We run clinics that fit, adjust and repair arm prostheses, and we pay for those repairs.
We need a body-powered prosthetic hand, worked by the wearer's shoulder harness, for adults with small hands. Each comes on a small display stand.

1. Quantity: 400 right hands a year, in one skin tone.
2. Size: at most 135 mm from wrist face to fingertips, 80 mm across the knuckles and 350 g without the stand.
3. Grip: it picks up a card, goes round a 60 mm jar and holds 2 kg. Wearers must be able to grip gently as well as hard. Between closed fingertips we want at least 45 N from a 100 N cable pull, and 130 N from the strongest pull, 267 N.
4. Harness: 60 mm of cable travel is available. Moving the empty hand takes no more than 15 N, and it returns by itself when the wearer relaxes.
5. Wrist: our wrist units have a 46 mm flat face and a 1/2-20 UNF hole with 25 mm of free depth. They set and hold the hand's angle.
6. Cable: 1.6 mm stainless rope. Our terminals end in a 4.76 mm ball; supply one loose with each hand.
7. Looks: it passes for a hand across a table, with no separate glove, since gloves tear.
8. Care: washed daily with soap and water.
9. Repair: our fitters adjust the return force and change worn parts with hand tools.
10. Stand: at most 90 mm across. The hand comes off without tools, and the two together don't topple when tilted by 15 degrees.
11. Cost: aim for 300 euros per hand with stand, first-year tooling included.
12. Maker: a small machining and rubber-moulding shop. It has a three-axis mill, and can take on two new moulds at most.

The designer's answer:

**What the harness and the grip ask**

Heights are from the wrist face. The cable pulls towards the wrist with up to 267 N. With the thumb shut, the cable acts 46 mm from the pivot and the thumb pad 80 mm, so the pinch is 267 × 46/80 = 154 N before losses. The pivot carries both: √(267² + 154²) = 308 N. Round a wide object, with the thumb 48° short of shut, the grip is 150 N and pushes partly the same way as the cable: √(267² + 150² + 2 × 267 × 150 × sin 48°) = about 390 N.

The cable also tips the hand on its wrist. Its ball is at most 34.1 mm behind the stud's axis: 267 × 34.1 = 9.1 N m. With the palm up, 2 kg held 102 mm out adds 2.0 N m, so 11.1 together. The hand's own weight adds less than 0.2, which I leave out.

**Who supplies the grip: shoulder or spring?**

| Choice | Option | At the brief's limits | Result |
|---|---|---|---|
| Action | Spring grips, cable opens | 130 N of pinch needs 130 × 80/46 = 226 N to open | Lost: 15 N allowed, and never gentle |
| | Cable grips, spring opens | The wearer sets the grip | Chosen |
| Cable arm | 40 mm | About 39 N of pinch from 100 N | Lost |
| | 60 mm | 2 × 60 × sin 32° = 63.6 mm of travel, with 3.5° for squashed pads | Lost |
| | 49.6 mm | 50 mm of travel, about 50 N | Chosen |
| Fixed fingers | Solid rubber, 38.5 × 17 mm | Bend about 12 mm over 48 mm at 154 N, with a modulus of 30 MPa | Lost |
| | Rubber over a metal core | Carries the pinch to the wrist | Chosen |
| Stud | Moulded into the hand | A bent stud scraps the hand | Lost |
| | Screwed to the core | Can be changed | Chosen |

The price of the chosen action is that the wearer must keep pulling to keep hold. The hand has no lock.

One thumb moves against index and middle finger, which are fused side by side. Ring and little finger are folded on the palm and don't move. The thumb swings 60.5°, for a clear opening of 69 mm.

**One crank from cable to thumb**

Cable arm and thumb bone are one lever of 6.35 mm 7075-T6 plate. The arm tapers with its bending moment. At 19 mm from the pivot it is 6.9 mm deep and sees 267 × 27.4 / (6.35 × 6.9²/6) = about 145 MPa, a third or less of the alloy's yield.

A brass bushing in the lever turns on a stainless axle. Its pressure is 390/(4.7 × 8.6) = 9.6 MPa, modest for slow swings. The axle stands in both cheeks of the core, so the two screws in its ends only keep it in. PTFE washers guide the lever in its 9.6 mm slot, and a wave washer takes up the end play.

When the thumb is wide open, the lever's tip meets a vault in the rubber roof of the slot. Shut, the pads meet. The strongest pull should squash them by about 3.5°, an estimate; at 5° the cable arm would land on a metal step.

**An elastic cord through the wrist**

A 4 mm braided cord opens the thumb. A set screw clamps it in the lever's heel. It then runs down through the hollow wrist screw and ends in a crimped ring. Where the ring is crimped sets the tension.

I estimate 27 N at an arm of 18 mm when shut, or about 12 N at the cable with friction and thumb weight. Wide open it is 13 N at 8.7 mm: 113 N mm, against some 47 of friction and thumb weight. The cord's rate is still to be measured.

**A wrist that seats on metal**

The stud's 31 mm flange stands 0.3 mm proud of the rubber, so the hand screws home metal to metal. I estimate that 6 N m of seating torque lets the rim bear about 13 N m before it lifts, against 11.1.

The wrist screw clamps the core to the flange over about 30 × 16 mm. To keep that joint shut takes 11.1/(0.030/6) = 2.2 kN, less the cable's own 0.27. Tightening to 4 N m gives 4/(0.2 × 0.00794) = 2.5 kN.

The wrist has no drive. The wrist unit holds the angle; 2 kg held 35 mm off the axis turns it with only 0.7 N m.

**Two moulds, and metal from stock**

Each 4,000 euros of tooling adds 10 euros to a hand. Both permitted moulds go to the skin, where only moulding gives nails and creases. That rules out a cast core, and moulded plugs too.

| Piece | Material | Process | What it asks of the shape |
|---|---|---|---|
| Hand body | Rubber, about 85 Shore A | Moulded over the core | Most of the slot formed by two blades that draw out to the back |
| Thumb sleeve | Rubber | Moulded over a mandrel | A nearly straight pocket |
| Pivot plugs | Rubber | Cut from round cord | Plain cylinder, slanted end |
| Core | Aluminium 6061-T6 | Milled in three set-ups, coated | Window is the track of side cutters |
| Thumb lever | Aluminium 7075-T6 | Milled from plate, anodised | Flat outline; cord and screw holes in a jig |
| Wrist stud | Aluminium 7075-T6 | Turned; O-ring groove and pin hole milled; hard anodised | Threads leave room for the coat |
| Wrist screw, axle | Stainless 303 | Turned; the screw's flats milled, its socket broached | Round, bored through |
| Bushing | Brass C360 | Turned | Plain tube |
| Cable adapter | Stainless 304 | Turned | Ball, neck and shank on one axis |
| Display disc | Acrylic | Turned, tapped | Left frosted from the tool |

Bought: cord, crimp ring, O-ring, PTFE washers, wave washer, 4-40 pivot screws, 6-32 set screw and spring pin.

**Rope at the back, cord inside**

The control rope runs down the back of the hand, and dips into the slot when the thumb opens wide. Its ball drops into a forked seat at the back, flared so that the terminal swings 13° to each side. The return cord bends round a 3 mm heel and a 2.3 mm bell mouth. Both are tight for 4 mm cord, so I treat it as a wear part.

**Building it, and opening it again**

1. Mould the body round the core.
2. Drop the wrist screw in through the slot, draw the stud up lightly, drive the spring pin, then tighten.
3. On the bench, fit bushing, washers and cord to the lever.
4. Pass the lever in from the palm; fit axle, screws and plugs.
5. Lead the cord out through the stud, stretch it, crimp the ring and trim.
6. Glue and push on the thumb sleeve, fit the O-ring, and screw the hand to its disc.

To change the tension, a fitter takes the hand off the arm and pulls the 6 mm tail with pliers, then crimps a new ring. For a new cord, a straight key reaches the set screw through the back slot with the thumb wide open. The axle comes out sideways once the plugs and one screw are out.

**Check against the brief**

| Need | Verdict |
|---|---|
| 135 × 80 mm | Met: about 120 × 70 |
| 350 g | Budget 284 g; the pieces add up to about 317 g. To be weighed |
| 60 mm jar | Met: 69 mm |
| 45 N from 100 N | About 50 N worked out; to be tested |
| 130 N from 267 N | About 145 N worked out, fingertips closed; to be tested. Wide open it falls to about 128 N |
| Card, gentle grip, 2 kg | Past the first 12 N, each newton of cable adds 46/80 = 0.58 N of pinch, so the grip can be gentle. 2 kg needs 20 N of pinch at a friction of 0.5, about 46 N of cable; to be tested, as is picking up a card |
| 60 mm travel | Met: 50 mm, about 53 with the pads squashed |
| 15 N empty, self-return | About 12 N estimated. Wide open, (113 − 47)/39 = 1.7 N is left to draw the rope back; to be tested on a harness, and the cord retensioned within the 15 N if it sticks |
| Wrist unit | Met: 1/2-20 stud, tail ends 20.2 mm below the seat, of 25 mm free; 31 mm flange on the 46 mm face |
| Cable | Met: 4.76 mm ball in a 4.86 mm seat; one adapter loose, with a 1.7 mm hole for the 1.6 mm rope |
| Looks without glove | Nails, wrinkles and creases moulded in, but the lever's metal tip shows at the back; wearers to judge. If it catches the eye, its gold anodising must change to a skin tone |
| Washing | Slot open at both ends; metals stainless, brass or coated. To be tested |
| Hand tools | Met for cord, tension and axle. The thumb sleeve is glued, so changing it means cutting it off, and worn finger rubber means a new body with its core. Open: the clinics must say whether that will do; if not, the sleeve needs a screw and the fingers separate pads |
| Stand | Met: 76.2 mm of 90, tips at about 24°, not 15°, even with the weight 10 mm off centre; the hand unscrews by hand |
| 400 a year, two moulds | Met: two moulds, the rest from stock |
| 300 euros | Not costed. Served by stock metal, plugs cut from cord, catalogue hardware and an unpolished disc. Prices, work times and both moulds must be added up before release |

Limits and open points:
- A fall on the hand can bend the hollow aluminium stud. Steel would add about 20 g, for some 337 g in all; the clinics have yet to choose.
- The core should see about 90 MPa and give 0.7 mm at the strongest pull. Both are estimates to be load-tested.
- The wrist screw's hex socket bites only at its corners, 0.24 mm outside the bore, so 4 N m must be proved on samples. If it slips, socket and bore must be resized.
- On the disc, the O-ring holds the hand only over the first half turn back.

design.py (build123d, millimetres) builds the pieces and their assembly, and ends with product, the parts list, where each made piece names the folder of its shop programs. Its other words: bodies: what moves as one, the first standing still; joins: how the copies of a body hold; joints: a tree, each at 0 in the pose drawn; holds_by: the pair that keeps a setting, or hand, or load; flexible: thin and springy; stops: copies that meet at the end of a range; springs: their two ends; order: each copy with the way it comes from, and how far; show: about six seconds of the product at work; comes_out: pulls right out; beside: lies by the product; in_place: wound, tied or threaded where it sits; yearly: how many are made in a year; spec: the ratings, loads, sizes and flows of such a product; tools: tool points with their payload.

FILE: design.py
"""Body-powered prosthetic hand, right, voluntary closing, on its display disc.

z runs up the wrist stud, +x from the palm to the back of the hand, +y from the index to the little finger.
Sizes of the hand are taken from the centre of its wrist face.
"""
import functools
import math

from build123d import *


# Display disc
DISC_D, DISC_H = 76.2, 20.5
DISC_EDGE = 0.3

# Wrist: US pattern, 46 face with a 1/2-20 UNF stud
WRIST_D = 46
STUD_D, STUD_PITCH, STUD_L = 12.7, 25.4 / 20, 14  # 1/2-20 UNF-3A, so far proud of the flange
WRIST_TURNS = math.ceil(STUD_L / STUD_PITCH)  # from the seat until the hand is off
WRIST_GAP = 0.3  # the flange stands so far proud of the rubber, so that the hand screws home on metal
NECK_D, NECK_L, NECK_R = 11, 2.5, 1  # a rounded relief, which lets the flange seat on a flat wrist
STUD_LEAD = 0.9
STUD_BORE, STUD_PILOT_L, STUD_MOUTH_L = 8.1, 4.5, 4.5  # pilots the wrist screw at the top, and houses the crimp ring at the end
FLANGE_D, FLANGE_T, FLANGE_SEAT = 31, 5.1, 31.2
ORING_BORE, ORING_CORD = 12.29, 3.53  # AS568-206, a friction ring and no seal
GROOVE_BORE, GROOVE_W, GROOVE_DEPTH = 12.8, 4.76, 2.5  # seated, the ring is squeezed 29% and fills 82% of it
PIN_D, PIN_L, PIN_WALL, PIN_SLOT = 2.5, 8, 0.5, 0.3  # ISO 8752, keys the stud to the core before the wrist screw is tightened
PIN_X, PIN_SUNK = 13.3, 0.5  # in the rim of the flange, behind its seat
TIE_D, TIE_PITCH, TIE_L = 7.94, 25.4 / 24, 17.5
TIE_NECK, TIE_LEAD = 7, 0.7
TIE_HEAD_D, TIE_HEAD_H, TIE_FLATS = 12, 2.5, 9.3  # the flats let the head through the slot
TIE_Z, TIE_POCKET_D, TIE_POCKET_H = 8, 12.4, 3  # the head turns freely in this pocket, which undercuts both cheeks
TIE_KEY, TIE_KEY_L = 4.06, 4.5  # a socket in its tip takes a 4 mm hex key, through the end of the stud
TIE_BORE, TIE_FLARE = 4.2, 2.3  # passage of the elastic cord, and the radius of its bell mouth, which ends inside the flats

# Slot through the hand
SLOT_W, SLOT_FLOOR, SLOT_TOP, SLOT_R = 9.6, 9.5, 61, 0.8
SLOT_EDGE = 0.5  # radius round its two mouths
SLOT_RAMP_X = 19.5  # from here the floor falls away to the back at 45 degrees, clear of the lever's tip
SLOT_LIP = (-16, 43)  # its end on top of the thumb mound
SLOT_ROOF = [(-1, 44), (10.5, SLOT_TOP)]
SLOT_VAULT = [(10, 58), (10.5, SLOT_TOP), (13.5, 64.5), (22, 67.6), (27, 67.6), (36, 59)]  # takes the lever's tip, and stops it wide open
SLOT_SQUARE_X = -16  # behind this the floor's corners are square, like the core's
SLOT_REACH = 50

# Core: two cheeks on a floor, joined by a bow that runs through the long fingers to their pads
CORE_W, CORE_FOOT = 16, FLANGE_T - WRIST_GAP
CORE_OUTLINE = [(-16.5, CORE_FOOT, 2), (19, CORE_FOOT, 2), (31.5, 62, 30), (27.5, 94, 12), (12, 112, 14), (-8.5, 114, 1),  # x, z, corner radius
                (-8.5, 111.5, 1), (-1, 109, 10), (8.5, 107, 6), (20.5, 89, 8), (18, 58, 30), (9, 40, 14), (-22.5, 39, 7), (-22.5, 26, 10)]
CORE_STOP = [(12, 15.75, 1), (17.5, 15.6, 2.5)]  # the cable arm lands flat on this step 5 degrees past shut; the hardest pinch takes about 3.5
CORE_OPENING = [(-12.5, 13, 2.8), (8.3, 13, 2.8), *CORE_STOP, (16.5, 31, 5), (-8.5, 31, 4), (-13.5, 23, 6)]  # the rubber keys through it
SAW_D, SEAT_SAW_D = 50, 12.7  # the window between the cheeks is the track of two side cutters
SAW_TRACKS = [[(-33.5, 14), (-33.5, 49), (0, 49)], [(40.3, 58.5), (40.3, 18)]]
SEAT_TRACK = [(x, SLOT_FLOOR + SEAT_SAW_D / 2) for x in (-9.3, 6.5)]
PIN_DEPTH = 5

# Thumb pivot
PIVOT_X, PIVOT_Z = -15.5, 32
AXLE_D, AXLE_L = 4.7, CORE_W  # runs with 0.04 of play once the press fit has closed the bushing
AXLE_HOLE = 4.72  # reamed through both cheeks, which carry the axle; the screws only keep it in
AXLE_BORE, AXLE_THREAD, AXLE_SINK = 2.25, 7.5, 3.1
BUSH_D, BUSH_BORE, BUSH_L = 7.97, 4.76, 9.2  # 0.03 tight in the hub
WASHER_D, WASHER_BORE, WASHER_T = 14, 7.9, 1.6  # snug on the ends of the bushing, so that they go in with the lever
WAVE_D, WAVE_BORE, WAVE_T, WAVE_H = 14, 8.2, 0.15, 0.6  # 1.08 high when free: it presses both wear washers on the cheeks with 25 N
WAVE_SEAT_D, WAVE_SEAT_DEPTH = 14.4, 0.55  # in the hub, under a wear washer
SCREW_D, SCREW_PITCH, SCREW_L = 2.84, 25.4 / 40, 6.35  # 4-40 UNC x 1/4
SCREW_HEAD_D, SCREW_HEAD_H, SCREW_KEY = 5.56, 2, 2
RECESS_D = 5.8
PLUG_D, PLUG_SLANT = 6.2, 14
PLUG_Y = 26.9  # its outer end, just under the skin; the inner end seats on the head of the screw
BREAK = 0.3  # lead-in of small parts

# Thumb lever, drawn about its pivot with the cable arm along x and the tang along y
LEVER_T, LEVER_EDGE = 6.35, 0.3
LEVER_POSE = 24  # the cable arm rises at this angle as the thumb stands
HUB_BORE = 7.94
HEEL_X, HEEL_Y, HEEL_R = -9, -15.5, 3  # a half round, which the cord wraps
HEEL_TOP = -9.4
TIP_X, TIP_Y, TIP_R = 44.5, -22, 5.2
HEEL = [(HEEL_X, 3.5, 3), (-3, HEEL_TOP, 1.7), (HEEL_X, HEEL_TOP, HEEL_R), (HEEL_X, HEEL_Y, HEEL_R)]  # x, y, corner radius
ARM_UNDER = (38.5, HEEL_Y, 3.5)
ARM_TOP = [(41, -11.5, 10), (11, -7.5, 8), (8, 6.5, 7)]
# The tang reaches the thumb's pad. It is so little bowed that, but for its barb and hook, the sleeve's mandrel draws out straight
TANG = [(-1.5, 9, 5), (-3.2, 30, 8), (-0.8, 35.5, 1.5), (-2.2, 41, 8), (0.7, 66, 12), (4.5, 73, 1.5), (0, 76, 2), (-10, 50, 70), (-13.8, 20, 15)]
GLUE_GAP = 0.1  # on each flat of the tang; its edges fit the pocket, and barb and hook key in the rubber
POCKET_MOUTH = (-15.5, 7, 1)  # the back of the pocket runs straight out to here, as a lead-in
TANG_LEAN = 17  # from upright; the sleeve is pushed on this way
BALL_D, SEAT_D, SEAT_ANGLE = 4.76, 4.86, 45  # takes the 3/16 inch ball of a prosthetic cable terminal
FORK_W, FORK_PAST = 3.175, 1.3  # the slit runs past the seat, so that the adapter hangs straight with the thumb wide open
FLARE_OUT, FLARE_ANGLE = 4.1, -115  # a round groove under the seat lets the adapter swing 13 degrees to each side
THUMB_SHUT, THUMB_OPEN = 20.5, -40  # from the pinch to a clear opening of 69, with 50 of cable travel

# Return cord
CORD_D, CORD_HOLE = 4, 4.2
CORD_CUT = 76  # unstretched; the tail is trimmed once the ring is crimped
CORD_FREE = 37  # unstretched, from the set screw to the ring: shorter than its way, so that it pulls the thumb against the open stop
CORD_TAUT, CORD_SHIFT = 3.3, 0.3  # stretched as the thumb stands, it is so thick, and runs so far inside the axes of its two holes
CORD_Y, CORD_DEPTH = -7.35, 16  # its hole runs into the heel, level with the top of the half round, and 5 past the set screw
CORD_TAIL = 6.5  # it stands out of the stud, to pull the ring out by, and clears the table
SET_D, SET_PITCH, SET_L, SET_KEY = 3.5, 25.4 / 32, 7.94, 1.59  # 6-32 UNC x 5/16
SET_X, SET_SINK = 0, 3.9  # under the arm, off the cord's way; a straight key reaches it through the back slot
SET_NIP = 1.2  # it leaves 4.7 mm2 for a cord of 12.6, which thins to 7.4 at the most; the free end behind it is a stopper
CRIMP_D, CRIMP_BORE, CRIMP_L = 6.2, 2.6, 4.5  # as crimped; it bears on the tip of the wrist screw

# Cable adapter, supplied loose
ADAPTER_NECK_D, ADAPTER_NECK_L, ADAPTER_TAPER = 2, 6, 1
ADAPTER_D, ADAPTER_L = 3.2, 18.5
CABLE_HOLE, CABLE_DEPTH = 1.7, 9  # for 1/16 inch wire rope

# Skin. Each outline is a spline's control polygon, from the little-finger side round by the palm to the back.
POLES = 24
CUFF = [(0, WRIST_D), (3, WRIST_D), (8, WRIST_D + 2)]  # z, diameter
PALM = {  # z: outline
    17: [(0.5, 28.5), (-7, 28), (-15, 25), (-21, 20), (-25, 14), (-27, 7), (-27.5, 0), (-27, -7), (-25.5, -13.5), (-21, -20.5), (-15, -24.5), (-8, -26),
         (-1, -25.5), (5.5, -24), (12, -21.5), (17, -18), (21.5, -13), (24.5, -7), (26, 0), (25.5, 7), (24, 13.5), (20.5, 19.5), (15, 24), (7, 27.5)],
    28: [(5, 32), (-5, 32), (-13.5, 30), (-22, 24.5), (-27.5, 16.5), (-30, 8.5), (-30.5, -0.5), (-30, -8.5), (-28, -17), (-24.5, -23), (-18, -27), (-10.5, -28),
         (-2.5, -27.5), (5.5, -25.5), (12.5, -22.5), (18.5, -19), (23.5, -14), (27.5, -6.5), (28.5, 0), (29, 7.5), (27, 15.5), (24.5, 21.5), (19.5, 27), (13, 30.5)],
    38: [(10.5, 35), (0.5, 33.5), (-10, 30.5), (-19.5, 25.5), (-26.5, 17.5), (-29.5, 8.5), (-30, -1), (-29.5, -9), (-28, -16), (-24, -23.5), (-18.5, -27.5), (-10.5, -29),
         (-0.5, -27.5), (8.5, -25.5), (15, -23.5), (21, -20), (26, -15), (29.5, -8), (31, 0), (31, 8.5), (30, 18), (28, 25.5), (24.5, 31), (18.5, 34.5)],
    46: [(14.5, 37.5), (7, 34.5), (-2, 28), (-11.5, 21.5), (-20, 14.5), (-25, 5), (-25.5, -2.5), (-24, -8.5), (-21.5, -14), (-17.5, -19), (-11, -22.5), (-3, -24.5),
         (4, -25.5), (10.5, -26), (18, -24.5), (23.5, -21.5), (28.5, -16), (32, -8), (33.5, 0), (33.5, 9.5), (32.5, 18), (30, 28), (27, 34.5), (21.5, 37.5)],
    48: [(16.5, 38.5), (10, 36), (3, 29), (-2.5, 22), (-5.5, 13.5), (-5.5, 6), (-5, -1.5), (-4.5, -8), (-4, -12.5), (-2.5, -18.5), (0.5, -22), (4, -24),
         (8, -25.5), (13.5, -26), (19.5, -24.5), (25, -21), (29, -16), (32, -9.5), (34, -0.5), (34, 9), (33, 18.5), (31, 27), (28, 34.5), (23.5, 37.5)],
    54: [(18, 40), (12.5, 37.5), (9, 30), (8, 19.5), (4, 11.5), (-0.5, 6), (-1.5, -1), (0, -7), (1.5, -12.5), (3.5, -18), (6, -22), (9.5, -25),
         (14.5, -26.5), (19.5, -26), (23, -24.5), (27, -21.5), (30.5, -17), (33.5, -10.5), (35.5, -3.5), (37, 5.5), (34.5, 17), (32, 28), (29, 36.5), (24, 39.5)],
    60: [(19.5, 40.5), (14, 39), (12, 31.5), (12, 20.5), (7.5, 9.5), (2.5, 1.5), (3.5, -4.5), (5, -9.5), (6, -15), (6.5, -18.5), (9, -23.5), (12.5, -26.5),
         (17, -27.5), (21.5, -27), (26, -25), (29.5, -21.5), (32.5, -17), (35, -10), (37.5, -1.5), (41, 7.5), (35.5, 16), (31, 25.5), (28, 34), (24, 39)],
    66: [(19.5, 34.5), (16.5, 32.5), (14.5, 26), (13.5, 16.5), (12, 6), (10, -2), (9.5, -8.5), (9.5, -12), (9, -16.5), (9.5, -21.5), (11, -24.5), (15, -27.5),
         (20, -28), (24.5, -27), (28.5, -24.5), (31.5, -21), (33.5, -17), (34.5, -12.5), (35, -7), (34.5, -1), (32.5, 8), (28.5, 20), (25.5, 28), (22.5, 32.5)],
    72: [(22, 14.5), (20, 14), (17.5, 10.5), (15, 3.5), (13.5, -2), (12, -7.5), (11.5, -11.5), (11, -15), (11, -19), (12, -22.5), (14, -25), (18, -27),
         (22, -27), (26, -26), (29.5, -24), (32, -21), (33.5, -18), (34, -14.5), (34.5, -11), (33.5, -7), (31.5, -2.5), (28.5, 3.5), (26.5, 9), (24, 13)],
}
# Digits, row by row: x and z of the palm side, x and z of the back, y from and to
INDEX = [(12.5, 78.5, 34, 78.5, -25.5, -1), (14, 85.5, 33, 87.5, -25, -1), (15.5, 87.5, 32.5, 96, -24, -1), (14, 89, 28, 102, -23, -1),
         (9, 96, 21, 109.5, -22, -0.5), (5, 102, 15, 115.5, -21, -0.5), (4.5, 104, 8, 117.5, -20.5, -0.5), (1.5, 104, 1, 118.5, -20, -0.5),
         (-6, 105.5, -6, 119, -19, 0), (-12.5, 109, -12.5, 119, -17.5, -0.5), (-15.5, 113.5, -16.5, 119, -13, -4.5)]
MIDDLE = [(18, 40, 28.5, 40, -3, 13), (14, 50, 34.5, 50, -7, 17), (11.5, 58, 38.5, 57, -6.5, 16.5), (10.5, 66, 40, 64, -5.5, 15.5),
          (12, 78.5, 35.5, 77, -5.5, 15), (13.5, 85.5, 34.5, 87, -5.5, 14.5), (15.5, 87.5, 33.5, 96, -5.5, 14.5), (14, 89, 28, 102, -5.5, 14.5),
          (9, 96, 21, 109.5, -5, 14.5), (5, 102, 15, 115.5, -4.5, 15), (4.5, 104, 8, 118, -4, 15), (1.5, 104, 1, 119, -3.5, 15.5),
          (-6, 105, -6, 120, -2, 16.5), (-12, 109, -12.5, 120, -0.5, 16.5), (-15.5, 113.5, -16.5, 119.5, 4, 12.5)]
RING_ROOT = [(14, 36, 26, 36, 9, 23), (13, 45, 32, 45, 6, 28), (13, 54, 35.5, 54, 7, 29), (13, 63, 33.5, 63, 8.5, 28.5),
             (13, 75, 30, 75, 10, 28), (12, 85, 27.5, 86, 10.5, 27.5), (14.5, 90.5, 21, 91, 15, 23)]
RING_FOLD = [(12.5, 93.5, 21.5, 93.5, 14.5, 24), (8.5, 89, 27, 89, 10, 28), (6.5, 81, 29, 80, 9.5, 27.5), (4, 73, 21.5, 71, 9, 26),
             (3.5, 66.5, 18.5, 64, 8.5, 25.5), (1.5, 58.5, 15, 56.5, 8, 24.5), (2.5, 54.5, 10.5, 53.5, 11.5, 20.5)]
LITTLE_ROOT = [(8, 34, 21, 34, 20, 30.5), (7, 43, 28, 43, 18, 36), (9.5, 52, 31.5, 52, 19, 39.5), (10.5, 61, 28.5, 61, 22, 40.5),
               (10, 70, 25, 70, 24, 41.5), (9, 77, 22.5, 78, 25.5, 41.5), (11.5, 82, 17, 82.5, 30.5, 37)]
LITTLE_FOLD = [(11, 84.5, 17.5, 84.5, 30, 37.5), (7.5, 80.5, 21.5, 80.5, 25.5, 41), (6, 75, 24, 73, 24.5, 41.5), (5, 69, 19.5, 66.5, 24, 40),
               (4.5, 63.5, 17.5, 61.5, 23.5, 38.5), (3.5, 57.5, 15.5, 55, 22.5, 36.5), (4.5, 53.5, 11, 52.5, 25.5, 32.5)]
THUMB = [(-10.5, 42.5, -30.5, 17.5, -15, 15), (-15.5, 48.5, -37, 30.5, -18, 18), (-19.5, 54, -44.5, 40, -18, 18), (-23.5, 59, -47.5, 49.5, -16, 16),
         (-27.5, 64.5, -48.5, 60.5, -14, 14), (-28.5, 67, -49.5, 67, -13, 13), (-31, 75.5, -50.5, 75.5, -12, 12), (-33.5, 83.5, -52, 83.5, -11.5, 11.5),
         (-33, 87, -51.5, 89.5, -11.5, 11.5), (-33, 95, -49.5, 94, -11.5, 11.5), (-35, 102, -49, 101, -10.5, 10.5), (-39, 107, -49.5, 106.5, -7, 7),
         (-42.5, 109.5, -48.5, 109.5, -3, 3)]
FINGER_FULLNESS, THUMB_FULLNESS = (2.7, 2.3), (2.3, 2.3)  # palm side and back; 2 is an ellipse
SKIRT_HOLLOW = [(-20, 15.5), (0, 18.2), (20, 15.5)]  # y, and radius about the pivot: the lip clears the palm in the hardest pinch
SKIRT_FLARE = 158  # the angle at which the skirt leaves that circle

# Lines in the skin. Each looks out of its digit from x, y, z at an angle from +x towards +z.
# A wrinkle then has a half width and a bow, a nail a length and a half width, a crease the angle that it wraps to each side.
WRINKLE, CREASE = (0.33, 66), (0.45, 40)  # depth, and half the angle of the vee
INDEX_WRINKLES = [(23, -12.5, 95.5, 42, 6.5, 1), (23, -12.5, 93.5, 29, 7, 0), (23, -12.5, 92, 16, 6.5, -0.8),
                  (7, -10.5, 110, 80, 5.5, 0.8), (8, -10.5, 110, 66, 6.5, 0), (10, -10.5, 109, 57, 6.5, -0.8)]
MIDDLE_WRINKLES = [(23.5, 4.5, 95.5, 42, 6, 1), (23.5, 4.5, 93.5, 29, 6.5, 0), (23.5, 4.5, 92, 16, 6, -0.8),
                   (7, 5.5, 110, 80, 5.5, 0.8), (8, 5.5, 110, 66, 6.5, 0), (10, 5.5, 109, 57, 6.5, -0.8)]
RING_WRINKLES = [(12, 17.8, 74.5, 174, 5, -0.6), (12, 17.7, 71.8, 174, 5, 0.8), (16, 19, 86, 112, 5, -0.6), (19.5, 19, 86, 88, 5.5, 0)]
LITTLE_WRINKLES = [(12, 32.3, 70.5, 174, 4.5, -0.6), (12, 32, 68, 174, 4.5, 0.6), (14, 33.5, 78, 116, 4.5, -0.6), (16.5, 33.5, 78, 88, 5, 0)]
THUMB_WRINKLES = [(-43, 0, 85, 180, 7.5, -1), (-43, 0, 82.7, 180, 8, 0.3), (-43, 0, 81, 180, 7.5, 1.8)]
INDEX_CREASES = [(8, -10.5, 109, -122, 85), (23, -12.5, 87.5, -176, 95), (22, -15, 70, 198, 50)]
MIDDLE_CREASES = [(8, 5.3, 109, -122, 85), (23, 4.5, 87.5, -176, 95), (24, 4.5, 69, 180, 30)]
THUMB_CREASES = [(-43, 0, 82.5, 12, 80), (-38, 0, 60.5, 26, 80)]
INDEX_NAIL, MIDDLE_NAIL = (-8, -9.3, 114, 92, 13, 5.2), (-8, 7.7, 114, 92, 13, 5.2)
RING_NAIL, LITTLE_NAIL = (8, 16.5, 61.3, 176, 10.5, 5), (10, 30.3, 60, 178, 9.5, 4.2)
THUMB_NAIL = (-43, 0, 100.5, 177, -15, 5.6)  # it points the other way from those of the folded fingers
NAIL_FULLNESS, NAIL_EDGE = 2.6, 0.7  # the groove is deeper by that share at the nail's free edge
SEAM = (-0.15, 55)  # a fine ridge of flash on the cuff, under each mouth of the slot
SEAM_SPANS = {-1: (0.3, 8.5), 1: (0.3, 4.7)}  # palm side and back: z from and to

ON_FLOOR = (Align.CENTER, Align.CENTER, Align.MIN)
HANGING = (Align.CENTER, Align.CENTER, Align.MAX)
POLE_GAIN = 3 / (2 + math.cos(2 * math.pi / POLES))  # a control polygon stands so far outside its circle


def oval(turn, fullness):
    """A point of the unit oval."""
    c, s = math.cos(turn), math.sin(turn)
    r = (abs(c) ** fullness + abs(s) ** fullness) ** (-1 / fullness)
    return c * r, s * r


def section(row, fullness=FINGER_FULLNESS):
    """The control polygon of one row of a digit."""
    x0, z0, x1, z1, y0, y1 = row
    centre = Vector(x0 + x1, y0 + y1, z0 + z1) / 2
    across, to_palm = Vector(0, y1 - y0, 0) / 2, Vector(x0 - x1, 0, z0 - z1) / 2
    spots = [oval(2 * math.pi * k / POLES, fullness[k > POLES / 2]) for k in range(POLES)]
    return [centre + (across * a + to_palm * b) * POLE_GAIN for a, b in spots]


def tip(polygon):
    """The same polygon drawn in to its centre, which closes a loft as a dome."""
    centre = sum(polygon, Vector()) / POLES
    return [centre + (p - centre) * 0.08 for p in polygon]


def flowing(polygons):
    """A smooth solid through a row of control polygons, lofted round its lengthwise rails."""
    spans = len(polygons) - 3
    knots = [0, 0, 0, *range(spans + 1), spans, spans, spans]
    rails = [Wire([Edge.make_bspline([(p[k - 2] + p[k - 1] * 4 + p[k]) / 6 for p in polygons], knots, 3)]) for k in range(POLES)]
    side = Shell.make_loft(rails + rails[:1]).face()
    return Solid(Shell([side, *(Face(Wire([rim])) for rim in side.edges() if rim.is_closed)]))


def digit(rows, fullness=FINGER_FULLNESS, both_ends=False):
    polygons = [section(row, fullness) for row in rows]
    return flowing([tip(polygons[0])] * both_ends + polygons + [tip(polygons[-1])])


def outlook(x, y, z, angle):
    """A plane inside a digit: its x runs across the digit, its z out through the skin."""
    return Plane((x, y, z), x_dir=(0, 1, 0), z_dir=Vector(1, 0, 0).rotate(Axis.Y, -angle))


def groove(skin, rays, vee, fades, closed=False):
    """A vee along the points where the rays leave the skin; with a negative depth it is a ridge."""
    depth, flank = vee
    face = skin.faces().sort_by(lambda f: f.geom_type != GeomType.PLANE)[-1]
    hits = [max(face.find_intersection_points(ray), key=lambda hit: hit[0].dot(ray.direction)) for ray in rays]
    vees = []
    for k, ((point, normal), fade) in enumerate(zip(hits, fades)):
        before, after = (k - 1, (k + 1) % len(hits)) if closed else (max(k - 1, 0), min(k + 1, len(hits) - 1))
        side = normal.cross(hits[after][0] - hits[before][0]).normalized() * math.tan(math.radians(flank))
        root = point - normal * depth * fade
        vees.append(Wire.make_polygon([root, root + (normal + side) * 3 * depth, root + (normal - side) * 3 * depth]))
    return Solid.make_loft(vees + vees[:closed])


def lined(skin, nail, wrinkles, creases=()):
    """The digit with the groove round its nail, and wrinkles and creases that run out at their ends."""
    *place, length, half = nail
    view = outlook(*place)
    rim = [oval(2 * math.pi * k / POLES, NAIL_FULLNESS) for k in range(POLES)]
    rays = [Axis(view.from_local_coords((a * half, b * length / 2)), view.z_dir) for a, b in rim]
    grooves = [groove(skin, rays, WRINKLE, [1 + NAIL_EDGE * max(b, 0) ** 2 for _, b in rim], closed=True)]
    steps = [k / 6 for k in range(-6, 7)]
    fades = [1 - 1.4 * s ** 4 for s in steps]
    for *place, half, bow in wrinkles:
        view = outlook(*place)
        rays = [Axis(view.from_local_coords((half * s, bow * (1 - s * s))), view.z_dir) for s in steps]
        grooves.append(groove(skin, rays, WRINKLE, fades))
    for *place, wrap in creases:
        view = outlook(*place)
        rays = [Axis(view.origin, view.z_dir.rotate(Axis((0, 0, 0), view.y_dir), wrap * s)) for s in steps]
        grooves.append(groove(skin, rays, CREASE, fades))
    for cutter in grooves:
        skin = skin.cut(cutter)
    return skin


def rounded(corners):
    """A face through corners (a, b, radius)."""
    with BuildSketch() as sketch:
        with BuildLine():
            FilletPolyline([c[:2] for c in corners], radius=[c[2] for c in corners], close=True)
        make_face()
    return sketch.sketch


@functools.cache
def lever_outline():
    """Heel, cable arm with its cranked round tip, hub and tang."""
    centre = Vector(TIP_X, TIP_Y)

    def touch(corner, side):
        """Where a line from that corner runs into the round tip."""
        out = Vector(corner[:2]) - centre
        return centre + out.normalized().rotate(Axis.Z, side * math.degrees(math.acos(TIP_R / out.length))) * TIP_R

    corners = [*ARM_TOP, *TANG, *HEEL, ARM_UNDER]
    with BuildSketch() as outline:
        with BuildLine():
            top, under = touch(corners[0], -1), touch(corners[-1], 1)
            FilletPolyline([top, *(c[:2] for c in corners), under], radius=[c[2] for c in corners])
            ThreePointArc(under, centre + (TIP_R, 0), top)
        make_face()
    return outline.sketch


@functools.cache
def slot():
    """The room in which the lever swings, open at the palm and at the back."""
    with BuildPart() as room:
        with BuildSketch(Plane.XZ):
            Polygon((-SLOT_REACH, SLOT_FLOOR), (SLOT_REACH, SLOT_FLOOR), (SLOT_REACH, SLOT_TOP), *SLOT_ROOF[::-1], SLOT_LIP,
                    (SLOT_LIP[0], SLOT_TOP), (-SLOT_REACH, SLOT_TOP), align=None)
        extrude(amount=SLOT_W / 2, both=True)
        with BuildSketch(Plane.YZ):
            with Locations((0, (SLOT_FLOOR + SLOT_TOP) / 2)):
                RectangleRounded(SLOT_W, SLOT_TOP - SLOT_FLOOR, SLOT_R)
        extrude(amount=SLOT_REACH, both=True, mode=Mode.INTERSECT)
        with BuildSketch(Plane.XZ):
            Polygon(*SLOT_VAULT, align=None)
            Polygon((SLOT_SQUARE_X, SLOT_FLOOR), (SLOT_RAMP_X, SLOT_FLOOR), (SLOT_RAMP_X + SLOT_FLOOR, 0), (SLOT_REACH, 0),
                    (SLOT_REACH, 2 * SLOT_FLOOR), (SLOT_SQUARE_X, 2 * SLOT_FLOOR), align=None)
        extrude(amount=SLOT_W / 2, both=True)
    return room.part


@functools.cache
def hand_skin():
    """Wrist, palm and index finger in one loft, slotted, with the other three fingers grown out of it."""
    cuff = [section((-d / 2, z, d / 2, z, -d / 2, d / 2), (2, 2)) for z, d in CUFF]
    palm = [[Vector(x, y, z) for x, y in outline] for z, outline in PALM.items()]
    index = [section(row) for row in INDEX]
    trunk = flowing(cuff + palm + index + [tip(index[-1])])
    with BuildPart() as hand:
        add(lined(trunk, INDEX_NAIL, INDEX_WRINKLES, INDEX_CREASES))
        add(slot(), mode=Mode.SUBTRACT)
        mouths = hand.edges().filter_by(GeomType.BSPLINE).filter_by_position(Axis.Z, 1, SLOT_TOP + SLOT_R)
        fillet(mouths.filter_by_position(Axis.Y, -SLOT_W / 2 - SLOT_R, SLOT_W / 2 + SLOT_R), SLOT_EDGE)
        for side, (z0, z1) in SEAM_SPANS.items():
            add(groove(trunk, [Axis((0, 0, z0 + (z1 - z0) * k / 4), (side, 0, 0)) for k in range(5)], SEAM, [1] * 5))
        add(lined(digit(MIDDLE), MIDDLE_NAIL, MIDDLE_WRINKLES, MIDDLE_CREASES) - slot())
        add(digit(RING_ROOT))
        add(digit(LITTLE_ROOT))
        add(lined(digit(RING_FOLD, both_ends=True), RING_NAIL, RING_WRINKLES))
        add(lined(digit(LITTLE_FOLD, both_ends=True), LITTLE_NAIL, LITTLE_WRINKLES))
    return hand.part


@functools.cache
def wrist_pin():
    """The recess of the stud's flange, and the hole of the wrist screw."""
    with BuildPart() as pin:
        with Locations((0, 0, CORE_FOOT)):
            Cylinder(FLANGE_SEAT / 2, 2 * CORE_FOOT, align=HANGING)
        Cylinder(STUD_BORE / 2, SLOT_FLOOR, align=ON_FLOOR)
    return pin.part


@functools.cache
def pivot_pin(side):
    """The deep recess through which the axle and a pivot screw reach their cheek."""
    with BuildPart() as pin:
        with BuildSketch(Plane((PIVOT_X, side * CORE_W / 2, PIVOT_Z), z_dir=(0, side, 0))):
            Circle(RECESS_D / 2)
        extrude(amount=WRIST_D)
    return pin.part


@functools.cache
def core_blank():
    """The core's outline with the opening that the rubber fills, and the window between its cheeks."""
    with BuildPart() as blank:
        with BuildSketch(Plane.XZ):
            add(rounded(CORE_OUTLINE))
            add(rounded(CORE_OPENING), mode=Mode.SUBTRACT)
        extrude(amount=CORE_W / 2, both=True)
        with BuildSketch(Plane.XZ):
            for d, track in [(SEAT_SAW_D, SEAT_TRACK), *((SAW_D, track) for track in SAW_TRACKS)]:
                for start, end in zip(track, track[1:]):
                    SlotCenterPoint((Vector(start) + Vector(end)) / 2, end, d)
        extrude(amount=SLOT_W / 2, both=True, mode=Mode.SUBTRACT)
    return blank.part


def make_core():
    with BuildPart() as core:
        add(core_blank())
        with Locations(Plane.XZ.shift_origin((PIVOT_X, 0, PIVOT_Z))):
            Cylinder(AXLE_HOLE / 2, CORE_W, mode=Mode.SUBTRACT)
        Cylinder(STUD_BORE / 2, SLOT_FLOOR, align=ON_FLOOR, mode=Mode.SUBTRACT)
        with Locations((0, 0, TIE_Z)):
            Cylinder(TIE_POCKET_D / 2, TIE_POCKET_H, align=ON_FLOOR, mode=Mode.SUBTRACT)
        with Locations(Plane((PIN_X, 0, CORE_FOOT), z_dir=(0, 0, -1))):
            Hole(PIN_D / 2, PIN_DEPTH)
    return core.part


@functools.cache
def make_hand_body():
    with BuildPart() as body:
        add(hand_skin())
        for room in (wrist_pin(), pivot_pin(-1), pivot_pin(1), core_blank()):
            add(room, mode=Mode.SUBTRACT)
    return body.part


LEVER_PLACE = Location((PIVOT_X, 0, PIVOT_Z)) * Rot(90, 0, 0) * Rot(0, 0, LEVER_POSE)


@functools.cache
def skirt_hollow():
    """The room under the thumb's skirt, which rides round the thumb mound."""
    with BuildPart() as hollow:
        for y, radius in SKIRT_HOLLOW:
            with BuildSketch(Plane((PIVOT_X, y, PIVOT_Z), x_dir=(1, 0, 0), z_dir=(0, -1, 0))):
                SlotCenterPoint(Vector(0, WRIST_D / 2).rotate(Axis.Z, SKIRT_FLARE), (0, 0), 2 * radius)
        loft()
    return hollow.part


@functools.cache
def thumb_skin():
    return lined(digit(THUMB, THUMB_FULLNESS), THUMB_NAIL, THUMB_WRINKLES, THUMB_CREASES)


@functools.cache
def pocket():
    """The room of the tang in the sleeve."""
    with BuildPart() as blade:
        extrude(rounded([*TANG[:-1], POCKET_MOUTH]), amount=LEVER_T / 2 + GLUE_GAP, both=True)
    return blade.part.moved(LEVER_PLACE)


def make_thumb_sleeve():
    with BuildPart() as sleeve:
        add(thumb_skin())
        add(skirt_hollow(), mode=Mode.SUBTRACT)
        add(pocket(), mode=Mode.SUBTRACT)
    return sleeve.part


TANG_WAY = Vector(0, 0, 1).rotate(Axis.Y, -TANG_LEAN)
SEAT_WAY = Vector(1, 0, 0).rotate(Axis.Z, SEAT_ANGLE)
SEAT_PLANE = Plane((TIP_X, TIP_Y, 0), x_dir=SEAT_WAY.rotate(Axis.Z, -90), z_dir=SEAT_WAY)
FLARE_WAY = Vector(1, 0, 0).rotate(Axis.Z, FLARE_ANGLE)
FLARE_PLANE = Plane(SEAT_PLANE.origin + FLARE_WAY * FLARE_OUT, x_dir=FLARE_WAY, z_dir=FLARE_WAY.rotate(Axis.Z, 90))
CORD_WAY = Vector(1, 0, 0)
CORD_MOUTH = Vector(HEEL_X, CORD_Y)
SET_WAY = Vector(0, 1, 0)
SET_MOUTH = Vector(SET_X, HEEL_Y)
SET_DEPTH = CORD_Y - HEEL_Y  # to the axis of the cord
SET_PLANE = Plane(SET_MOUTH + SET_WAY * (SET_DEPTH + CORD_HOLE / 2 - SET_NIP - SET_L), z_dir=-SET_WAY)
WAVE_Z = LEVER_T / 2 - WAVE_SEAT_DEPTH


def make_thumb_lever():
    with BuildPart() as lever:
        extrude(lever_outline(), amount=LEVER_T / 2, both=True)
        Cylinder(HUB_BORE / 2, LEVER_T, mode=Mode.SUBTRACT)
        chamfer(lever.edges().group_by(Axis.Z)[0] + lever.edges().group_by(Axis.Z)[-1], LEVER_EDGE)
        with Locations((0, 0, WAVE_Z)):
            Cylinder(WAVE_SEAT_D / 2, LEVER_T, align=ON_FLOOR, mode=Mode.SUBTRACT)
            Cone(HUB_BORE / 2, HUB_BORE / 2 + LEVER_EDGE, LEVER_EDGE, align=HANGING, mode=Mode.SUBTRACT)
        with BuildSketch(SEAT_PLANE):
            with Locations((TIP_R - FORK_PAST, 0)):
                SlotCenterToCenter(2 * TIP_R, FORK_W)
        extrude(amount=2 * TIP_R, both=True, mode=Mode.SUBTRACT)
        with Locations(SEAT_PLANE):
            Cylinder(SEAT_D / 2, 2 * TIP_R, align=ON_FLOOR, mode=Mode.SUBTRACT)
            Sphere(SEAT_D / 2, mode=Mode.SUBTRACT)
        with BuildSketch(FLARE_PLANE):
            SlotCenterPoint((TIP_R / 2, 0), (0, 0), BALL_D)
        extrude(amount=TIP_R + 1, both=True, mode=Mode.SUBTRACT)
        with Locations(Plane(CORD_MOUTH, z_dir=-CORD_WAY)):
            Hole(CORD_HOLE / 2, CORD_DEPTH)
        with Locations(Plane(SET_MOUTH, z_dir=-SET_WAY)):
            CounterSinkHole(SET_D / 2, SET_SINK / 2, SET_DEPTH, counter_sink_angle=90)
    return lever.part


def tube(outside, bore, length, edge):
    """A sleeve that stands on z = 0, its four edges chamfered."""
    with BuildPart() as piece:
        Cylinder(outside / 2, length, align=ON_FLOOR)
        Hole(bore / 2)
        if edge:
            chamfer(piece.edges().filter_by(GeomType.CIRCLE), edge)
    return piece.part


def make_bushing():
    return tube(BUSH_D, BUSH_BORE, BUSH_L, BREAK)


def make_axle():
    with BuildPart() as axle:
        Cylinder(AXLE_D / 2, AXLE_L, align=ON_FLOOR)
        chamfer(axle.edges().filter_by(GeomType.CIRCLE), BREAK)
        Hole(AXLE_BORE / 2)
        with Locations(Plane.XY.offset(AXLE_L), Plane.YX):
            CounterSinkHole(SCREW_D / 2, AXLE_SINK / 2, AXLE_THREAD, counter_sink_angle=90)
    return axle.part


def make_wear_washer():
    return tube(WASHER_D, WASHER_BORE, WASHER_T, 0)


def make_wave_washer():
    """Three waves, at its working height."""
    turns, wave = [math.radians(10 * k) for k in range(36)], (WAVE_H - WAVE_T) / 2
    rims = [Edge.make_spline([(d / 2 * math.cos(a), d / 2 * math.sin(a), wave + wave * math.cos(3 * a)) for a in turns], periodic=True)
            for d in (WAVE_BORE, WAVE_D)]
    with BuildPart() as washer:
        extrude(Face.make_surface_from_curves(*rims), amount=WAVE_T, dir=(0, 0, 1))
    return washer.part


def make_crimp_ring():
    return tube(CRIMP_D, CRIMP_BORE, CRIMP_L, BREAK)


def make_display_disc():
    return tube(DISC_D, STUD_D, DISC_H, DISC_EDGE)


def make_wrist_stud():
    """Its origin lies in the seat of its flange."""
    with BuildPart() as stud:
        Cylinder(FLANGE_D / 2, FLANGE_T, align=ON_FLOOR)
        chamfer(stud.edges().filter_by(GeomType.CIRCLE), BREAK)
        Cylinder(STUD_D / 2, STUD_L, align=HANGING)
        chamfer(stud.edges().sort_by(Axis.Z)[0], STUD_LEAD)
        with BuildSketch(Plane.XZ):
            with Locations((NECK_D / 2, 0)):
                RectangleRounded(2 * NECK_L, NECK_L, NECK_R, align=(Align.MIN, Align.MAX))
            with Locations((GROOVE_BORE / 2, GROOVE_DEPTH)):
                Rectangle(GROOVE_W, GROOVE_DEPTH + NECK_R, align=(Align.MIN, Align.MAX))
        revolve(mode=Mode.SUBTRACT)
        for end, way, depth in ((FLANGE_T, 1, STUD_PILOT_L), (-STUD_L, -1, STUD_MOUTH_L)):
            with Locations(Plane((0, 0, end), z_dir=(0, 0, way))):
                CounterSinkHole(STUD_BORE / 2, STUD_BORE / 2 + BREAK, depth, counter_sink_angle=90)
        Hole(TIE_D / 2)
        with Locations((PIN_X, 0)):
            Hole(PIN_D / 2)
    return stud.part


def make_wrist_screw():
    with BuildPart() as screw:
        Cylinder(TIE_HEAD_D / 2, TIE_HEAD_H, align=ON_FLOOR)
        Cylinder(TIE_D / 2, TIE_L, align=HANGING)
        chamfer(screw.edges().sort_by(Axis.Z)[0], TIE_LEAD)
        with BuildSketch(Plane.XZ):
            with Locations((0, TIE_HEAD_H)):
                Rectangle(TIE_BORE / 2, TIE_HEAD_H + TIE_L, align=(Align.MIN, Align.MAX))
                Rectangle(TIE_BORE / 2 + TIE_FLARE, TIE_FLARE, align=(Align.MIN, Align.MAX))
            with Locations((TIE_BORE / 2 + TIE_FLARE, TIE_HEAD_H - TIE_FLARE)):
                Circle(TIE_FLARE, mode=Mode.SUBTRACT)
        revolve(mode=Mode.SUBTRACT)
        chamfer(screw.edges().group_by(Axis.Z)[0].sort_by(SortBy.RADIUS)[0], BREAK)
        with BuildSketch(Plane.XY.offset(-TIE_L)):
            RegularPolygon(TIE_KEY / 2, 6, major_radius=False)
        extrude(amount=TIE_KEY_L, mode=Mode.SUBTRACT)
        Box(2 * TIE_HEAD_D, TIE_FLATS, 3 * TIE_L, mode=Mode.INTERSECT)
    return screw.part


def make_lock_pin():
    """A slotted spring pin, as it sits in its hole."""
    with BuildPart() as pin:
        Cylinder(PIN_D / 2, PIN_L, align=ON_FLOOR)
        chamfer(pin.edges().filter_by(GeomType.CIRCLE), PIN_WALL / 2)
        Hole(PIN_D / 2 - PIN_WALL)
        Box(PIN_SLOT, PIN_D, PIN_L, align=(Align.CENTER, Align.MAX, Align.MIN), mode=Mode.SUBTRACT)
    return pin.part


def make_pivot_plug():
    """Its outer end, at the origin, is cut to the slope of the palm's side."""
    with BuildPart() as plug:
        Cylinder(PLUG_D / 2, 2 * (PLUG_Y - CORE_W / 2 - SCREW_HEAD_H))
        split(bisect_by=Plane.XY.rotated((0, PLUG_SLANT, 0)), keep=Keep.BOTTOM)
    return plug.part


def make_cable_adapter():
    with BuildPart() as adapter:
        with BuildSketch(Plane.XZ):
            Polygon((0, 0), (ADAPTER_NECK_D / 2, 0), (ADAPTER_NECK_D / 2, ADAPTER_NECK_L), (ADAPTER_D / 2, ADAPTER_NECK_L + ADAPTER_TAPER),
                    (ADAPTER_D / 2, ADAPTER_L), (0, ADAPTER_L), align=None)
        revolve()
        Sphere(BALL_D / 2)
        with Locations((0, 0, ADAPTER_L)):
            Hole(CABLE_HOLE / 2, CABLE_DEPTH)
    return adapter.part


def make_pivot_screw():
    with BuildPart() as screw:
        Cylinder(SCREW_HEAD_D / 2, SCREW_HEAD_H, align=ON_FLOOR)
        fillet(screw.edges().sort_by(Axis.Z)[-1], SCREW_HEAD_H / 2)
        Cylinder(SCREW_D / 2, SCREW_L, align=HANGING)
        with BuildSketch(Plane.XY.offset(SCREW_HEAD_H)):
            RegularPolygon(SCREW_KEY / 2, 6, major_radius=False)
        extrude(amount=-SCREW_HEAD_H / 2, mode=Mode.SUBTRACT)
    return screw.part


def make_set_screw():
    with BuildPart() as screw:
        Cylinder(SET_D / 2, SET_L, align=HANGING)
        chamfer(screw.edges().sort_by(Axis.Z)[0], 2 * BREAK)
        with BuildSketch():
            RegularPolygon(SET_KEY / 2, 6, major_radius=False)
        extrude(amount=-SET_L / 2, mode=Mode.SUBTRACT)
    return screw.part


def make_o_ring():
    with BuildPart() as ring:
        Torus((ORING_BORE + ORING_CORD) / 2, ORING_CORD / 2)
    return ring.part


def on_lever(point):
    """Where a point of the lever lies in the hand."""
    return (LEVER_PLACE * Pos(point)).position


CRIMP_Z = TIE_Z - TIE_L - CRIMP_L
CORD_END = on_lever(CORD_MOUTH + CORD_WAY * (CORD_DEPTH - 0.5))


def make_elastic_cord():
    """Out of the lever, round its heel, and over the bell mouth down through the wrist screw. It is stretched between set screw and ring."""
    heel = Vector(HEEL_X + HEEL_R, HEEL_Y + HEEL_R)
    heel_r, bell_r = CORD_Y - CORD_SHIFT - heel.Y, TIE_FLARE + TIE_BORE / 2 - CORD_SHIFT
    span = Vector(-CORD_SHIFT - bell_r, 0, TIE_Z + TIE_HEAD_H - TIE_FLARE) - on_lever(heel)
    slope = math.degrees(math.atan2(span.Z, span.X) + math.asin((heel_r + bell_r) / span.length))
    clamp = on_lever((SET_X - SET_D / 2, CORD_Y))
    with BuildPart() as cord:
        with BuildLine(Plane.XZ) as route:
            held = Line(*((p.X, p.Z) for p in (on_lever((x, CORD_Y - CORD_SHIFT)) for x in (SET_X, heel.X))))
            wrap = JernArc(held @ 1, held % 1, heel_r, 180 - LEVER_POSE + slope)
            run = PolarLine(wrap @ 1, math.sqrt(span.length ** 2 - (heel_r + bell_r) ** 2), slope)
            dive = JernArc(run @ 1, run % 1, bell_r, -90 - slope)
            Line(dive @ 1, (-CORD_SHIFT, CRIMP_Z))
        with BuildSketch(Plane((-CORD_SHIFT, 0, CRIMP_Z))):
            Circle(CORD_TAUT / 2)
        sweep(path=route.line)
        with Locations((0, 0, CRIMP_Z - CORD_TAIL)):
            Cylinder(CORD_D / 2, CORD_TAIL + CRIMP_L, align=ON_FLOOR)  # the tail
        with Locations(Plane(CORD_END, z_dir=clamp - CORD_END)):
            Cylinder(CORD_D / 2, (clamp - CORD_END).length, align=ON_FLOOR)  # the stopper
        with Locations(LEVER_PLACE * Location(SET_PLANE)):
            Cylinder(SET_D / 2 - BREAK, SET_L - BREAK, align=HANGING, mode=Mode.SUBTRACT)  # the dent of the set screw
    return cord.part


WRIST_Z = DISC_H + WRIST_GAP
HAND = Pos(0, 0, WRIST_Z)
STUD = Pos(0, 0, DISC_H)
LEVER = HAND * LEVER_PLACE
ADAPTER_TILT = math.degrees(math.asin((BALL_D - ADAPTER_D) / 2 / ADAPTER_L))


def at(x, y, z):
    """A point of the hand as it stands on its disc."""
    return [x, y, z + WRIST_Z]


def thread(male, d, pitch, z0, z1):
    return {"male": male, "d": d, "pitch": pitch, "from": [0, 0, z0], "to": [0, 0, z1]}

PIVOT = at(PIVOT_X, 0, PIVOT_Z)
PINCH = at(THUMB[-3][0], 0, THUMB[-3][1])  # the pad of the thumb
FINGERTIPS = at(INDEX[-2][0], 0, INDEX[-2][1])
BALL_SEAT = at(*on_lever((TIP_X, TIP_Y, 0)))
CABLE_PULL = 267  # N, the strongest that a wearer pulls
PINCH_FORCE = round(CABLE_PULL * 46 / 80)  # by the lever's arms with the thumb shut


if __name__ == "__main__":
    washer, pivot_screw, plug = make_wear_washer(), make_pivot_screw(), make_pivot_plug()
    sides = [Location(Plane(PIVOT, x_dir=(-1, 0, 0), z_dir=(0, side, 0))) for side in (-1, 1)]
    assembly = Compound(children=[
        Pos(0, 0, 0) * make_display_disc(),  # Display disc-1
        HAND * make_hand_body(),  # Hand body-1
        HAND * make_core(),  # Core-1
        STUD * make_wrist_stud(),  # Wrist stud-1
        HAND * Pos(0, 0, TIE_Z) * make_wrist_screw(),  # Wrist screw-1
        STUD * Pos(PIN_X, 0, PIN_SUNK) * make_lock_pin(),  # Lock pin-1
        STUD * Pos(0, 0, GROOVE_DEPTH / 2) * make_o_ring(),  # O-ring-1
        LEVER * make_thumb_lever(),  # Thumb lever-1
        HAND * make_thumb_sleeve(),  # Thumb sleeve-1
        LEVER * Pos(0, 0, -BUSH_L / 2) * make_bushing(),  # Bushing-1
        LEVER * Pos(0, 0, -AXLE_L / 2) * make_axle(),  # Axle-1
        LEVER * Pos(0, 0, WAVE_Z) * make_wave_washer(),  # Wave washer-1
        *[side * Pos(0, 0, SLOT_W / 2 - WASHER_T) * washer for side in sides],  # Wear washer
        *[side * Pos(0, 0, CORE_W / 2) * pivot_screw for side in sides],  # Pivot screw
        *[side * Pos(0, 0, PLUG_Y) * plug for side in sides],  # Pivot plug
        LEVER * Location(SET_PLANE) * make_set_screw(),  # Set screw-1
        HAND * make_elastic_cord(),  # Elastic cord-1
        HAND * Pos(0, 0, CRIMP_Z) * make_crimp_ring(),  # Crimp ring-1
        Pos(-ADAPTER_L / 2, DISC_D / 2 + 2 * BALL_D, BALL_D / 2) * Rot(0, 90 + ADAPTER_TILT, 0) * make_cable_adapter(),  # Cable adapter-1
    ])

SKIN = "#946850 plastic"
STAINLESS = "stainless steel 303"
product = {
    "name": "Body-powered prosthetic hand",
    "yearly": 400,
    "pieces": {
        # The rubber is a pigmented urethane of about 85 Shore A
        "Hand body": {"folder": "hand_body", "material": "rubber", "finish": SKIN},
        "Thumb sleeve": {"folder": "thumb_sleeve", "material": "rubber", "finish": SKIN},
        "Pivot plug": {"folder": "pivot_plug", "material": "rubber", "finish": "#a07660 plastic"},
        "Core": {"folder": "core", "material": "aluminium 6061-T6", "finish": "black"},
        "Thumb lever": {"folder": "thumb_lever", "material": "aluminium 7075-T6", "finish": "gold",
                        "threads": [{"male": False, "d": SET_D, "pitch": SET_PITCH, "from": list(SET_MOUTH), "to": list(SET_MOUTH + SET_WAY * SET_DEPTH)}]},
        "Bushing": {"folder": "bushing", "material": "brass C360", "finish": "brass"},
        "Axle": {"folder": "axle", "material": STAINLESS, "finish": "stainless steel",
                 "threads": [thread(False, SCREW_D, SCREW_PITCH, 0, AXLE_THREAD), thread(False, SCREW_D, SCREW_PITCH, AXLE_L, AXLE_L - AXLE_THREAD)]},
        # Hard anodised all over, its threads too
        "Wrist stud": {"folder": "wrist_stud", "material": "aluminium 7075-T6", "finish": "black",
                       "threads": [thread(True, STUD_D, STUD_PITCH, -STUD_L, -NECK_L), thread(False, TIE_D, TIE_PITCH, STUD_MOUTH_L - STUD_L, FLANGE_T - STUD_PILOT_L)]},
        "Wrist screw": {"folder": "wrist_screw", "material": STAINLESS, "finish": "stainless steel", "threads": [thread(True, TIE_D, TIE_PITCH, -TIE_L, -TIE_NECK)]},
        "Cable adapter": {"folder": "cable_adapter", "material": "stainless steel 304", "finish": "stainless steel"},
        "Display disc": {"folder": "display_disc", "material": "acrylic", "finish": "#8ec3e6 plastic", "threads": [thread(False, STUD_D, STUD_PITCH, 0, DISC_H)]},
        "Wear washer": {"bought": f"PTFE washer {WASHER_BORE} x {WASHER_D} x {WASHER_T}", "material": "PTFE", "finish": "white plastic"},
        "Wave washer": {"bought": "wave spring washer 8 x 14 x 0.15, for 8 mm shaft, 25 N, stainless", "material": "stainless spring steel 301",
                        "finish": "stainless steel", "grams": 0.119, "flexible": True},
        "Pivot screw": {"bought": "socket pan head screw 4-40 UNC x 1/4, stainless", "material": "stainless steel 304", "finish": "stainless steel",
                        "threads": [thread(True, SCREW_D, SCREW_PITCH, 0, -SCREW_L)]},
        "Set screw": {"bought": "socket set screw 6-32 UNC x 5/16, flat point, with nylon locking patch, stainless", "material": "stainless steel 304", "finish": "stainless steel",
                      "threads": [thread(True, SET_D, SET_PITCH, 0, -SET_L)]},
        "Lock pin": {"bought": f"slotted spring pin ISO 8752 {PIN_D} x {PIN_L}, stainless", "material": "stainless spring steel 301", "finish": "stainless steel"},
        # A rubber core in a textile braid
        "Elastic cord": {"bought": f"braided elastic shock cord {CORD_D} mm, cut {CORD_CUT} long, {CORD_FREE} mm free between set screw and ring",
                         "material": "rubber", "finish": "white fabric"},
        "Crimp ring": {"bought": "brass nocking point, crimped", "material": "brass C260", "finish": "brass"},
        "O-ring": {"bought": f"ORING {ORING_BORE}x{ORING_CORD}, NBR 90 Shore A", "material": "rubber NBR"},
    },
    "bodies": {
        "disc": ["Display disc-1"],
        "hand": ["Hand body-1", "Core-1", "Wrist stud-1", "Wrist screw-1", "Lock pin-1", "O-ring-1", "Axle-1",
                 "Pivot screw-1", "Pivot screw-2", "Pivot plug-1", "Pivot plug-2", "Elastic cord-1", "Crimp ring-1"],
        "thumb": ["Thumb lever-1", "Thumb sleeve-1", "Bushing-1", "Wave washer-1", "Wear washer-1", "Wear washer-2", "Set screw-1"],
    },
    "joins": [
        ["Hand body-1", "Core-1", "overmould"],
        ["Lock pin-1", "Wrist stud-1", "press"],
        ["Lock pin-1", "Core-1", "press"],
        ["Bushing-1", "Thumb lever-1", "press"],
        ["Wear washer-1", "Bushing-1", "press"],
        ["Wear washer-2", "Bushing-1", "press"],
        ["Thumb sleeve-1", "Thumb lever-1", "glue"],
        ["Pivot plug-1", "Hand body-1", "press"],
        ["Pivot plug-2", "Hand body-1", "press"],
        ["Crimp ring-1", "Elastic cord-1", "crimp"],
    ],
    "joints": [
        # On an arm the flange is screwed home in the wearer's wrist unit, which turns and holds the hand by its own adjustable friction.
        {"name": "wrist", "type": "screw", "on": "disc", "moves": "hand", "at": at(0, 0, 0), "axis": [0, 0, 1], "pitch": STUD_PITCH,
         "range": [0, 360 * WRIST_TURNS], "comes_out": True, "holds_by": ["O-ring-1", "Display disc-1"]},
        # No motor: the wearer's harness cable shuts the thumb, and the cord, which is taut over the whole travel, springs it open to its stop.
        {"name": "thumb", "type": "hinge", "on": "hand", "moves": "thumb", "at": PIVOT, "axis": [0, 1, 0], "range": [THUMB_OPEN, THUMB_SHUT]},
    ],
    "stops": [
        {"joint": "wrist", "at": 0, "between": ["Wrist stud-1", "Display disc-1"]},
        {"joint": "thumb", "at": THUMB_SHUT, "between": ["Thumb sleeve-1", "Hand body-1"]},
        {"joint": "thumb", "at": THUMB_OPEN, "between": ["Thumb lever-1", "Hand body-1"]},
    ],
    "springs": [{"copy": "Elastic cord-1", "from": ["hand", at(0, 0, CRIMP_Z + CRIMP_L / 2)], "to": ["thumb", at(*CORD_END)]}],
    "tools": [{"on": "Thumb sleeve-1", "at": PINCH, "payload_kg": 2}],
    "beside": ["Cable adapter-1"],
    "order": [
        {"put": ["Display disc-1"]},
        {"group": "lever", "steps": [
            {"put": ["Thumb lever-1"]},
            {"put": ["Bushing-1"], "from": [0, -1, 0], "travel": 12},
            {"put": ["Wave washer-1"], "from": [0, -1, 0], "travel": 5},
            {"put": ["Wear washer-1"], "from": [0, -1, 0], "travel": 5},
            {"put": ["Wear washer-2"], "from": [0, 1, 0], "travel": 5},
            # It clamps the end of the cord here on the bench; the limp cord rides in with the lever, and is listed where it is threaded
            {"put": ["Set screw-1"], "from": list(on_lever(-SET_WAY) - on_lever((0, 0, 0))), "travel": 12},
        ]},
        {"group": "hand", "steps": [
            {"put": ["Core-1"]},
            {"put": ["Hand body-1"], "in_place": "poured"},
            {"put": ["Wrist screw-1"], "path": [[0, 0, TIE_L + SLOT_FLOOR - TIE_Z + 1], [-45, 0, 0]]},
            {"put": ["Wrist stud-1"], "from": [0, 0, -1], "travel": 25},  # drawn in lightly by a key in the screw's tip, its pin hole over the core's
            {"put": ["Lock pin-1"], "from": [0, 0, -1], "travel": 25},  # then the same key tightens the screw, at whatever angle it ends
            {"put": ["@lever"], "from": [-1, 0, 0], "travel": 80},
            {"put": ["Axle-1"], "from": [0, -1, 0], "travel": 40},
            {"put": ["Pivot screw-1"], "from": [0, -1, 0], "travel": 35},
            {"put": ["Pivot screw-2"], "from": [0, 1, 0], "travel": 45},
            {"put": ["Pivot plug-1"], "from": [0, -1, 0], "travel": 15},
            {"put": ["Pivot plug-2"], "from": [0, 1, 0], "travel": 25},
            {"put": ["Elastic cord-1"], "in_place": "threaded"},
            # With the thumb wide open, the cord is pulled until the mark of its free length stands out of the stud; the ring is crimped there and let in
            {"put": ["Crimp ring-1"], "from": [0, 0, -1], "travel": 12},
            {"put": ["Thumb sleeve-1"], "from": list(TANG_WAY), "travel": 75},
            {"put": ["O-ring-1"], "from": [0, 0, -1], "travel": 22},
        ]},
        {"put": ["@hand"], "from": [0, 0, 1], "travel": 25},
        {"put": ["Cable adapter-1"], "from": [0, 1, 0], "travel": 20},
    ],
    "show": [
        {"move": {"thumb": THUMB_OPEN}, "seconds": 0.8},
        {"move": {"thumb": THUMB_SHUT}, "seconds": 1.2},
        {"move": {"wrist": 70}, "seconds": 1},
        {"move": {"thumb": THUMB_OPEN}, "seconds": 0.6},
        {"move": {"wrist": 130, "thumb": THUMB_SHUT}, "seconds": 1.2},
        {"move": {"wrist": 0, "thumb": 0}, "seconds": 1.4},
    ],
    "spec": {
        "grams": 284 + 100,
        "mates": [["Wrist stud-1", "1/2-20"]],
        "loads": [
            {"on": "Thumb lever-1", "newtons": CABLE_PULL, "way": [0, 0, -1], "at": BALL_SEAT},
            {"on": "Thumb sleeve-1", "newtons": PINCH_FORCE, "way": [-1, 0, 0], "at": PINCH},
            {"on": "Hand body-1", "newtons": PINCH_FORCE, "way": [1, 0, 0], "at": FINGERTIPS},
        ],
    },
}
